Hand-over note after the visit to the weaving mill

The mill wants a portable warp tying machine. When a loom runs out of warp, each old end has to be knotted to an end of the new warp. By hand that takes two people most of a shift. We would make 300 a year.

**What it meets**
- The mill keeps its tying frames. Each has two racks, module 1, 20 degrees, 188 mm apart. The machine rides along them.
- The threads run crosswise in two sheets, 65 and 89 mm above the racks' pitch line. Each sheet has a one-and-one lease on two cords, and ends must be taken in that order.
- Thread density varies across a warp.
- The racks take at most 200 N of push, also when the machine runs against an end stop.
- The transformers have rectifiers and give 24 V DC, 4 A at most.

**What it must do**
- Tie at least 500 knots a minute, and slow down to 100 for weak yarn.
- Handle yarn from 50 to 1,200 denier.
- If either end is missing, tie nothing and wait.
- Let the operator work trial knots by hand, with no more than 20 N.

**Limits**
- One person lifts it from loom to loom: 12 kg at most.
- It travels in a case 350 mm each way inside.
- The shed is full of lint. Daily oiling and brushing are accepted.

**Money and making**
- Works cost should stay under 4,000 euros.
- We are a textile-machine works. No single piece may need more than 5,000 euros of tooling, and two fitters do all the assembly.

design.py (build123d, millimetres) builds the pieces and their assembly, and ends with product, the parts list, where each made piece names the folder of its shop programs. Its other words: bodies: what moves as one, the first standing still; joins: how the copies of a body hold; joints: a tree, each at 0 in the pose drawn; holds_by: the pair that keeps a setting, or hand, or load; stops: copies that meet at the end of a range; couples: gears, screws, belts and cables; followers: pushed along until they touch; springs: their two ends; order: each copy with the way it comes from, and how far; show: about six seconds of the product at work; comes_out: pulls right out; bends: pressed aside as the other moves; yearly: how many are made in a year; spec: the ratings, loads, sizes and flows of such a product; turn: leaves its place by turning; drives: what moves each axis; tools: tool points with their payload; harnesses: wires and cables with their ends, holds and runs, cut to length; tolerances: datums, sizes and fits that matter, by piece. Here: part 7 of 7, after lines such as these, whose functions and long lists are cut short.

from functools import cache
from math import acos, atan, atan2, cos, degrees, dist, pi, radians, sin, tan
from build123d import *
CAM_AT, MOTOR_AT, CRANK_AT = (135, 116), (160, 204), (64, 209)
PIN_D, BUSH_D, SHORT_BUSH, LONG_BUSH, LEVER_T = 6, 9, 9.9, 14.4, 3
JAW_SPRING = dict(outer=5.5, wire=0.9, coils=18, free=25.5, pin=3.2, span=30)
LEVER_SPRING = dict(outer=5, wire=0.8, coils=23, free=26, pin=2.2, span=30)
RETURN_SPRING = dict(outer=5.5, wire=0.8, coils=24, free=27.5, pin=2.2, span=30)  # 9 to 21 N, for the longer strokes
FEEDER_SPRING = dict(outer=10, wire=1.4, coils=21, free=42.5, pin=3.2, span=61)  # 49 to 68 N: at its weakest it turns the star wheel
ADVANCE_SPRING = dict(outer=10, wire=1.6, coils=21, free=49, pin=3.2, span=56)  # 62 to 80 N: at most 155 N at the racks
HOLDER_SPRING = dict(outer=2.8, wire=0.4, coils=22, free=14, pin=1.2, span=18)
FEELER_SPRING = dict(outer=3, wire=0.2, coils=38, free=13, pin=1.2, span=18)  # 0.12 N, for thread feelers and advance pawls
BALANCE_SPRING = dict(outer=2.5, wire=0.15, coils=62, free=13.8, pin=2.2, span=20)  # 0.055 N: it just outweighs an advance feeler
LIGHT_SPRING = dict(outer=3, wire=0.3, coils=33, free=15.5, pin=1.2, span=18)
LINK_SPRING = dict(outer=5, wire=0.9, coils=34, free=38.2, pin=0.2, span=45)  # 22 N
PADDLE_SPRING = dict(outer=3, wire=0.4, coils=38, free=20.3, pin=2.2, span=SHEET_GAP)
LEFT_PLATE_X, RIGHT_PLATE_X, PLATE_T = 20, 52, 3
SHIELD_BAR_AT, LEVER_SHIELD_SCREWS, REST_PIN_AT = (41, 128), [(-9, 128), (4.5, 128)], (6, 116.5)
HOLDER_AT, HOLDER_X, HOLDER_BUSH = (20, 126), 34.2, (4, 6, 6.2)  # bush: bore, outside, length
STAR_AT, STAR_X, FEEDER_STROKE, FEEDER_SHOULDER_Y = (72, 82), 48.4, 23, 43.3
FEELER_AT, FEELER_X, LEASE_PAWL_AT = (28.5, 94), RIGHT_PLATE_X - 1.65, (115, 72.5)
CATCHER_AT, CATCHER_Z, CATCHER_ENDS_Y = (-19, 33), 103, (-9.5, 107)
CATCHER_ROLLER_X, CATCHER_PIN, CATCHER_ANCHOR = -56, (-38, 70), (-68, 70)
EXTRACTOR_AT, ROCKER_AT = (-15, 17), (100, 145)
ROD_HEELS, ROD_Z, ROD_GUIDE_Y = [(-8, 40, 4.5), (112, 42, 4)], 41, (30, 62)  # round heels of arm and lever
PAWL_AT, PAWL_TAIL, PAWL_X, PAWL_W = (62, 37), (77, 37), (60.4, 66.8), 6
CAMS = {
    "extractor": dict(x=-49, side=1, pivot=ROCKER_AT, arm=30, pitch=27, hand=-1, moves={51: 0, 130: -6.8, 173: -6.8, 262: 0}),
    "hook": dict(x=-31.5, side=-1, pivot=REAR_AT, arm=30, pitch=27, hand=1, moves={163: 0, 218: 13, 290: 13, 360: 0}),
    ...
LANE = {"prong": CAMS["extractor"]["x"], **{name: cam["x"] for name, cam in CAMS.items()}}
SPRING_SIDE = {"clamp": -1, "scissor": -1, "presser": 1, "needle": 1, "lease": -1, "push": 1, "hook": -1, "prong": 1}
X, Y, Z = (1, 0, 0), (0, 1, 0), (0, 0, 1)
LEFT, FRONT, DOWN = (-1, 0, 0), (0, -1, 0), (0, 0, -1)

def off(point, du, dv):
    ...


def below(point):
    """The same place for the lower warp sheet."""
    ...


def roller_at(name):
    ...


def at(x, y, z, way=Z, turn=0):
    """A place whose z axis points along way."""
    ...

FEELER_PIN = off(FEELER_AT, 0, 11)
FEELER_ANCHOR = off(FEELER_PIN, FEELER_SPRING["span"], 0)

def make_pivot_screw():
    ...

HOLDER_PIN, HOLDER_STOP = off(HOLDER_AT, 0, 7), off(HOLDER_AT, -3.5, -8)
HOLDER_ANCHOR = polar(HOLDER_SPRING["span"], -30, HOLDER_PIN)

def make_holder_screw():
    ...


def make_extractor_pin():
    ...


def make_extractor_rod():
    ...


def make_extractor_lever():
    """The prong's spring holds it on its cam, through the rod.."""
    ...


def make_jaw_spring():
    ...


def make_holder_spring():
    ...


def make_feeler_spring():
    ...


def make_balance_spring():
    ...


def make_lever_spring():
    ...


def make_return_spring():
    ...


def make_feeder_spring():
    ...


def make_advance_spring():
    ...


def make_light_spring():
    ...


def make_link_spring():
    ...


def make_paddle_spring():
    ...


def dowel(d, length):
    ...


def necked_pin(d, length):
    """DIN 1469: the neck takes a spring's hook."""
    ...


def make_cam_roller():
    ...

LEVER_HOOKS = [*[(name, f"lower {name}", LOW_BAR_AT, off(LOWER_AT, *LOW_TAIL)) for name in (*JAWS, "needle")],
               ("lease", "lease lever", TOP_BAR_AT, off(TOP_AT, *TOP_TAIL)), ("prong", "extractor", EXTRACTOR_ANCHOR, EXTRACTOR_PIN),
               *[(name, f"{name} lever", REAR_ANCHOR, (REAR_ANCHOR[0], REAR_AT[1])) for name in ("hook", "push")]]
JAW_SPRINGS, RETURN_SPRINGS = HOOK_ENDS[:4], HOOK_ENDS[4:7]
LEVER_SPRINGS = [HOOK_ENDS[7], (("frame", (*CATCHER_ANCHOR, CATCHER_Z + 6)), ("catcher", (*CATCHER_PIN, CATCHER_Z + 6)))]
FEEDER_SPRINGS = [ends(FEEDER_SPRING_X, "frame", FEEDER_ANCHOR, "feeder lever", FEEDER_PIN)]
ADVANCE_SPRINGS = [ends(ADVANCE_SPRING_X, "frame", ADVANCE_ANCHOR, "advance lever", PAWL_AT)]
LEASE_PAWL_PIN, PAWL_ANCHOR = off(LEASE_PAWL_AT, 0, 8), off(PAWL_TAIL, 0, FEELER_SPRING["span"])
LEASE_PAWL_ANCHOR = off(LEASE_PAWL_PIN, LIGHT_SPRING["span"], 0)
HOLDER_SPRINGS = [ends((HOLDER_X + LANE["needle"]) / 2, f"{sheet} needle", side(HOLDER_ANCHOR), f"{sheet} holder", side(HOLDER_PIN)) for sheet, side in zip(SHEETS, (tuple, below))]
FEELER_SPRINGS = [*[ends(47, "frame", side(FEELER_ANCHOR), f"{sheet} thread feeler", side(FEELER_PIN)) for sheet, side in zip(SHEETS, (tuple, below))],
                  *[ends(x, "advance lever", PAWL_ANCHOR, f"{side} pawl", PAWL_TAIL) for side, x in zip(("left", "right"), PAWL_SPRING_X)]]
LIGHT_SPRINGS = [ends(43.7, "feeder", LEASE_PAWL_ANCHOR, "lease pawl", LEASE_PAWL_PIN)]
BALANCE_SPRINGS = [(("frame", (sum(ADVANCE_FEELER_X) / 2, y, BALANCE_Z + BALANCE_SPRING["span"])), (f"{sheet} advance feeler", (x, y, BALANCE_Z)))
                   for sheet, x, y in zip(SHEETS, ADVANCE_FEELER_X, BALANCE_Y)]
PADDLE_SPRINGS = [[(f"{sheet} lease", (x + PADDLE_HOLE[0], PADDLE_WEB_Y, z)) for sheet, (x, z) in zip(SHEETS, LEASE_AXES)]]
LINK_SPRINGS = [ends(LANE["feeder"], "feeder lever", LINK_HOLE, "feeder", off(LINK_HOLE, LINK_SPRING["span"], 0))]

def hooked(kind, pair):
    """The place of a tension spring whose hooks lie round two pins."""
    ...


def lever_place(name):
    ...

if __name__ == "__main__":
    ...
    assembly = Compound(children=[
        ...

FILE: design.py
        at(0, *EXTRACTOR_AT, X) * make_extractor_pin(),  # Extractor pin-1
        at(LANE["extractor"], 0, ROD_Z, Y) * make_extractor_rod(),  # Extractor rod-1
        lever_place("extractor") * make_extractor_lever(),  # Extractor lever-1

        *[at(cam["x"] + 1.5 * cam["side"], *roller_at(name), (cam["side"], 0, 0)) * make_cam_roller() for name, cam in CAMS.items()],  # Cam roller
        at(CATCHER_ROLLER_X, CATCHER_ENDS_Y[1] + LEVER_T / 2, CAM_AT[1], Y) * make_cam_roller(),  # Cam roller-11
        *[at(LANE["needle"] - 1.5, *p, LEFT) * make_holder_screw() for p in (HOLDER_AT, below(HOLDER_AT))],  # Holder screw
        *[at(RIGHT_PLATE_X, *p, LEFT) * make_pivot_screw() for p in (FEELER_AT, below(FEELER_AT))],  # Pivot screw
        at(LANE["feeder"] - 1.5, *LEASE_PAWL_AT, LEFT) * make_pivot_screw(),  # Pivot screw-3
        *[at(LANE[name] - 1.5 * SPRING_SIDE[name], *pin, (SPRING_SIDE[name], 0, 0)) * necked_pin(3, 8) for name, _, _, pin in LEVER_HOOKS],  # Spring pin
        Pos(*CATCHER_PIN, CATCHER_Z) * necked_pin(3, 8),  # Spring pin-9
        Pos(*CATCHER_ANCHOR, CATCHER_Z - 2) * necked_pin(3, 10),  # Anchor pin-1
        at(RIGHT_PLATE_X, *REST_PIN_AT, X) * dowel(3, 10),  # Rest pin-1
        *[at(LANE["needle"] + 1.5, *p, LEFT) * dowel(2, 10) for p in (HOLDER_STOP, below(HOLDER_STOP))],  # Stop pin
        *[at(x - 1.5 * way[0], *q, way) * necked_pin(2, 6)
          for x, p, way in ((LANE["needle"], HOLDER_ANCHOR, LEFT), (HOLDER_X, HOLDER_PIN, X), (FEELER_X, FEELER_PIN, LEFT)) for q in (p, below(p))],  # Small pin
        at(STAR_X, *LEASE_PAWL_PIN, LEFT) * necked_pin(2, 6),  # Small pin-7
        at(LANE["feeder"] + 1.5, *off(LEASE_PAWL_AT, -9, 5.5), LEFT) * necked_pin(2, 6),  # Small pin-8
        *[at(x - 3 * way[0], *PAWL_TAIL, way) * necked_pin(2, 6) for x, way in zip(PAWL_X, (LEFT, X))],  # Small pin
        *[at(RIGHT_PLATE_X + PLATE_T, *p, LEFT) * necked_pin(2, 10) for p in (FEELER_ANCHOR, below(FEELER_ANCHOR))],  # Small anchor
        at(LANE["feeder"] + 1.5, *LEASE_PAWL_ANCHOR, LEFT) * necked_pin(2, 10),  # Small anchor-3
        *[hooked(JAW_SPRING, pair) * make_jaw_spring() for pair in JAW_SPRINGS],  # Jaw spring
        *[hooked(HOLDER_SPRING, pair) * make_holder_spring() for pair in HOLDER_SPRINGS],  # Holder spring
        *[hooked(FEELER_SPRING, pair) * make_feeler_spring() for pair in FEELER_SPRINGS],  # Feeler spring
        *[hooked(LEVER_SPRING, pair) * make_lever_spring() for pair in LEVER_SPRINGS],  # Lever spring
        *[hooked(RETURN_SPRING, pair) * make_return_spring() for pair in RETURN_SPRINGS],  # Return spring
        *[hooked(FEEDER_SPRING, pair) * make_feeder_spring() for pair in FEEDER_SPRINGS],  # Feeder spring
        *[hooked(ADVANCE_SPRING, pair) * make_advance_spring() for pair in ADVANCE_SPRINGS],  # Advance spring
        *[hooked(LIGHT_SPRING, pair) * make_light_spring() for pair in LIGHT_SPRINGS],  # Light spring
        *[hooked(LINK_SPRING, pair) * Rot(0, 0, 90) * make_link_spring() for pair in LINK_SPRINGS],  # Link spring
        *[hooked(PADDLE_SPRING, pair) * make_paddle_spring() for pair in PADDLE_SPRINGS],  # Paddle spring
        *[hooked(BALANCE_SPRING, pair) * Rot(0, 0, 90) * make_balance_spring() for pair in BALANCE_SPRINGS],  # Balance spring
    ])
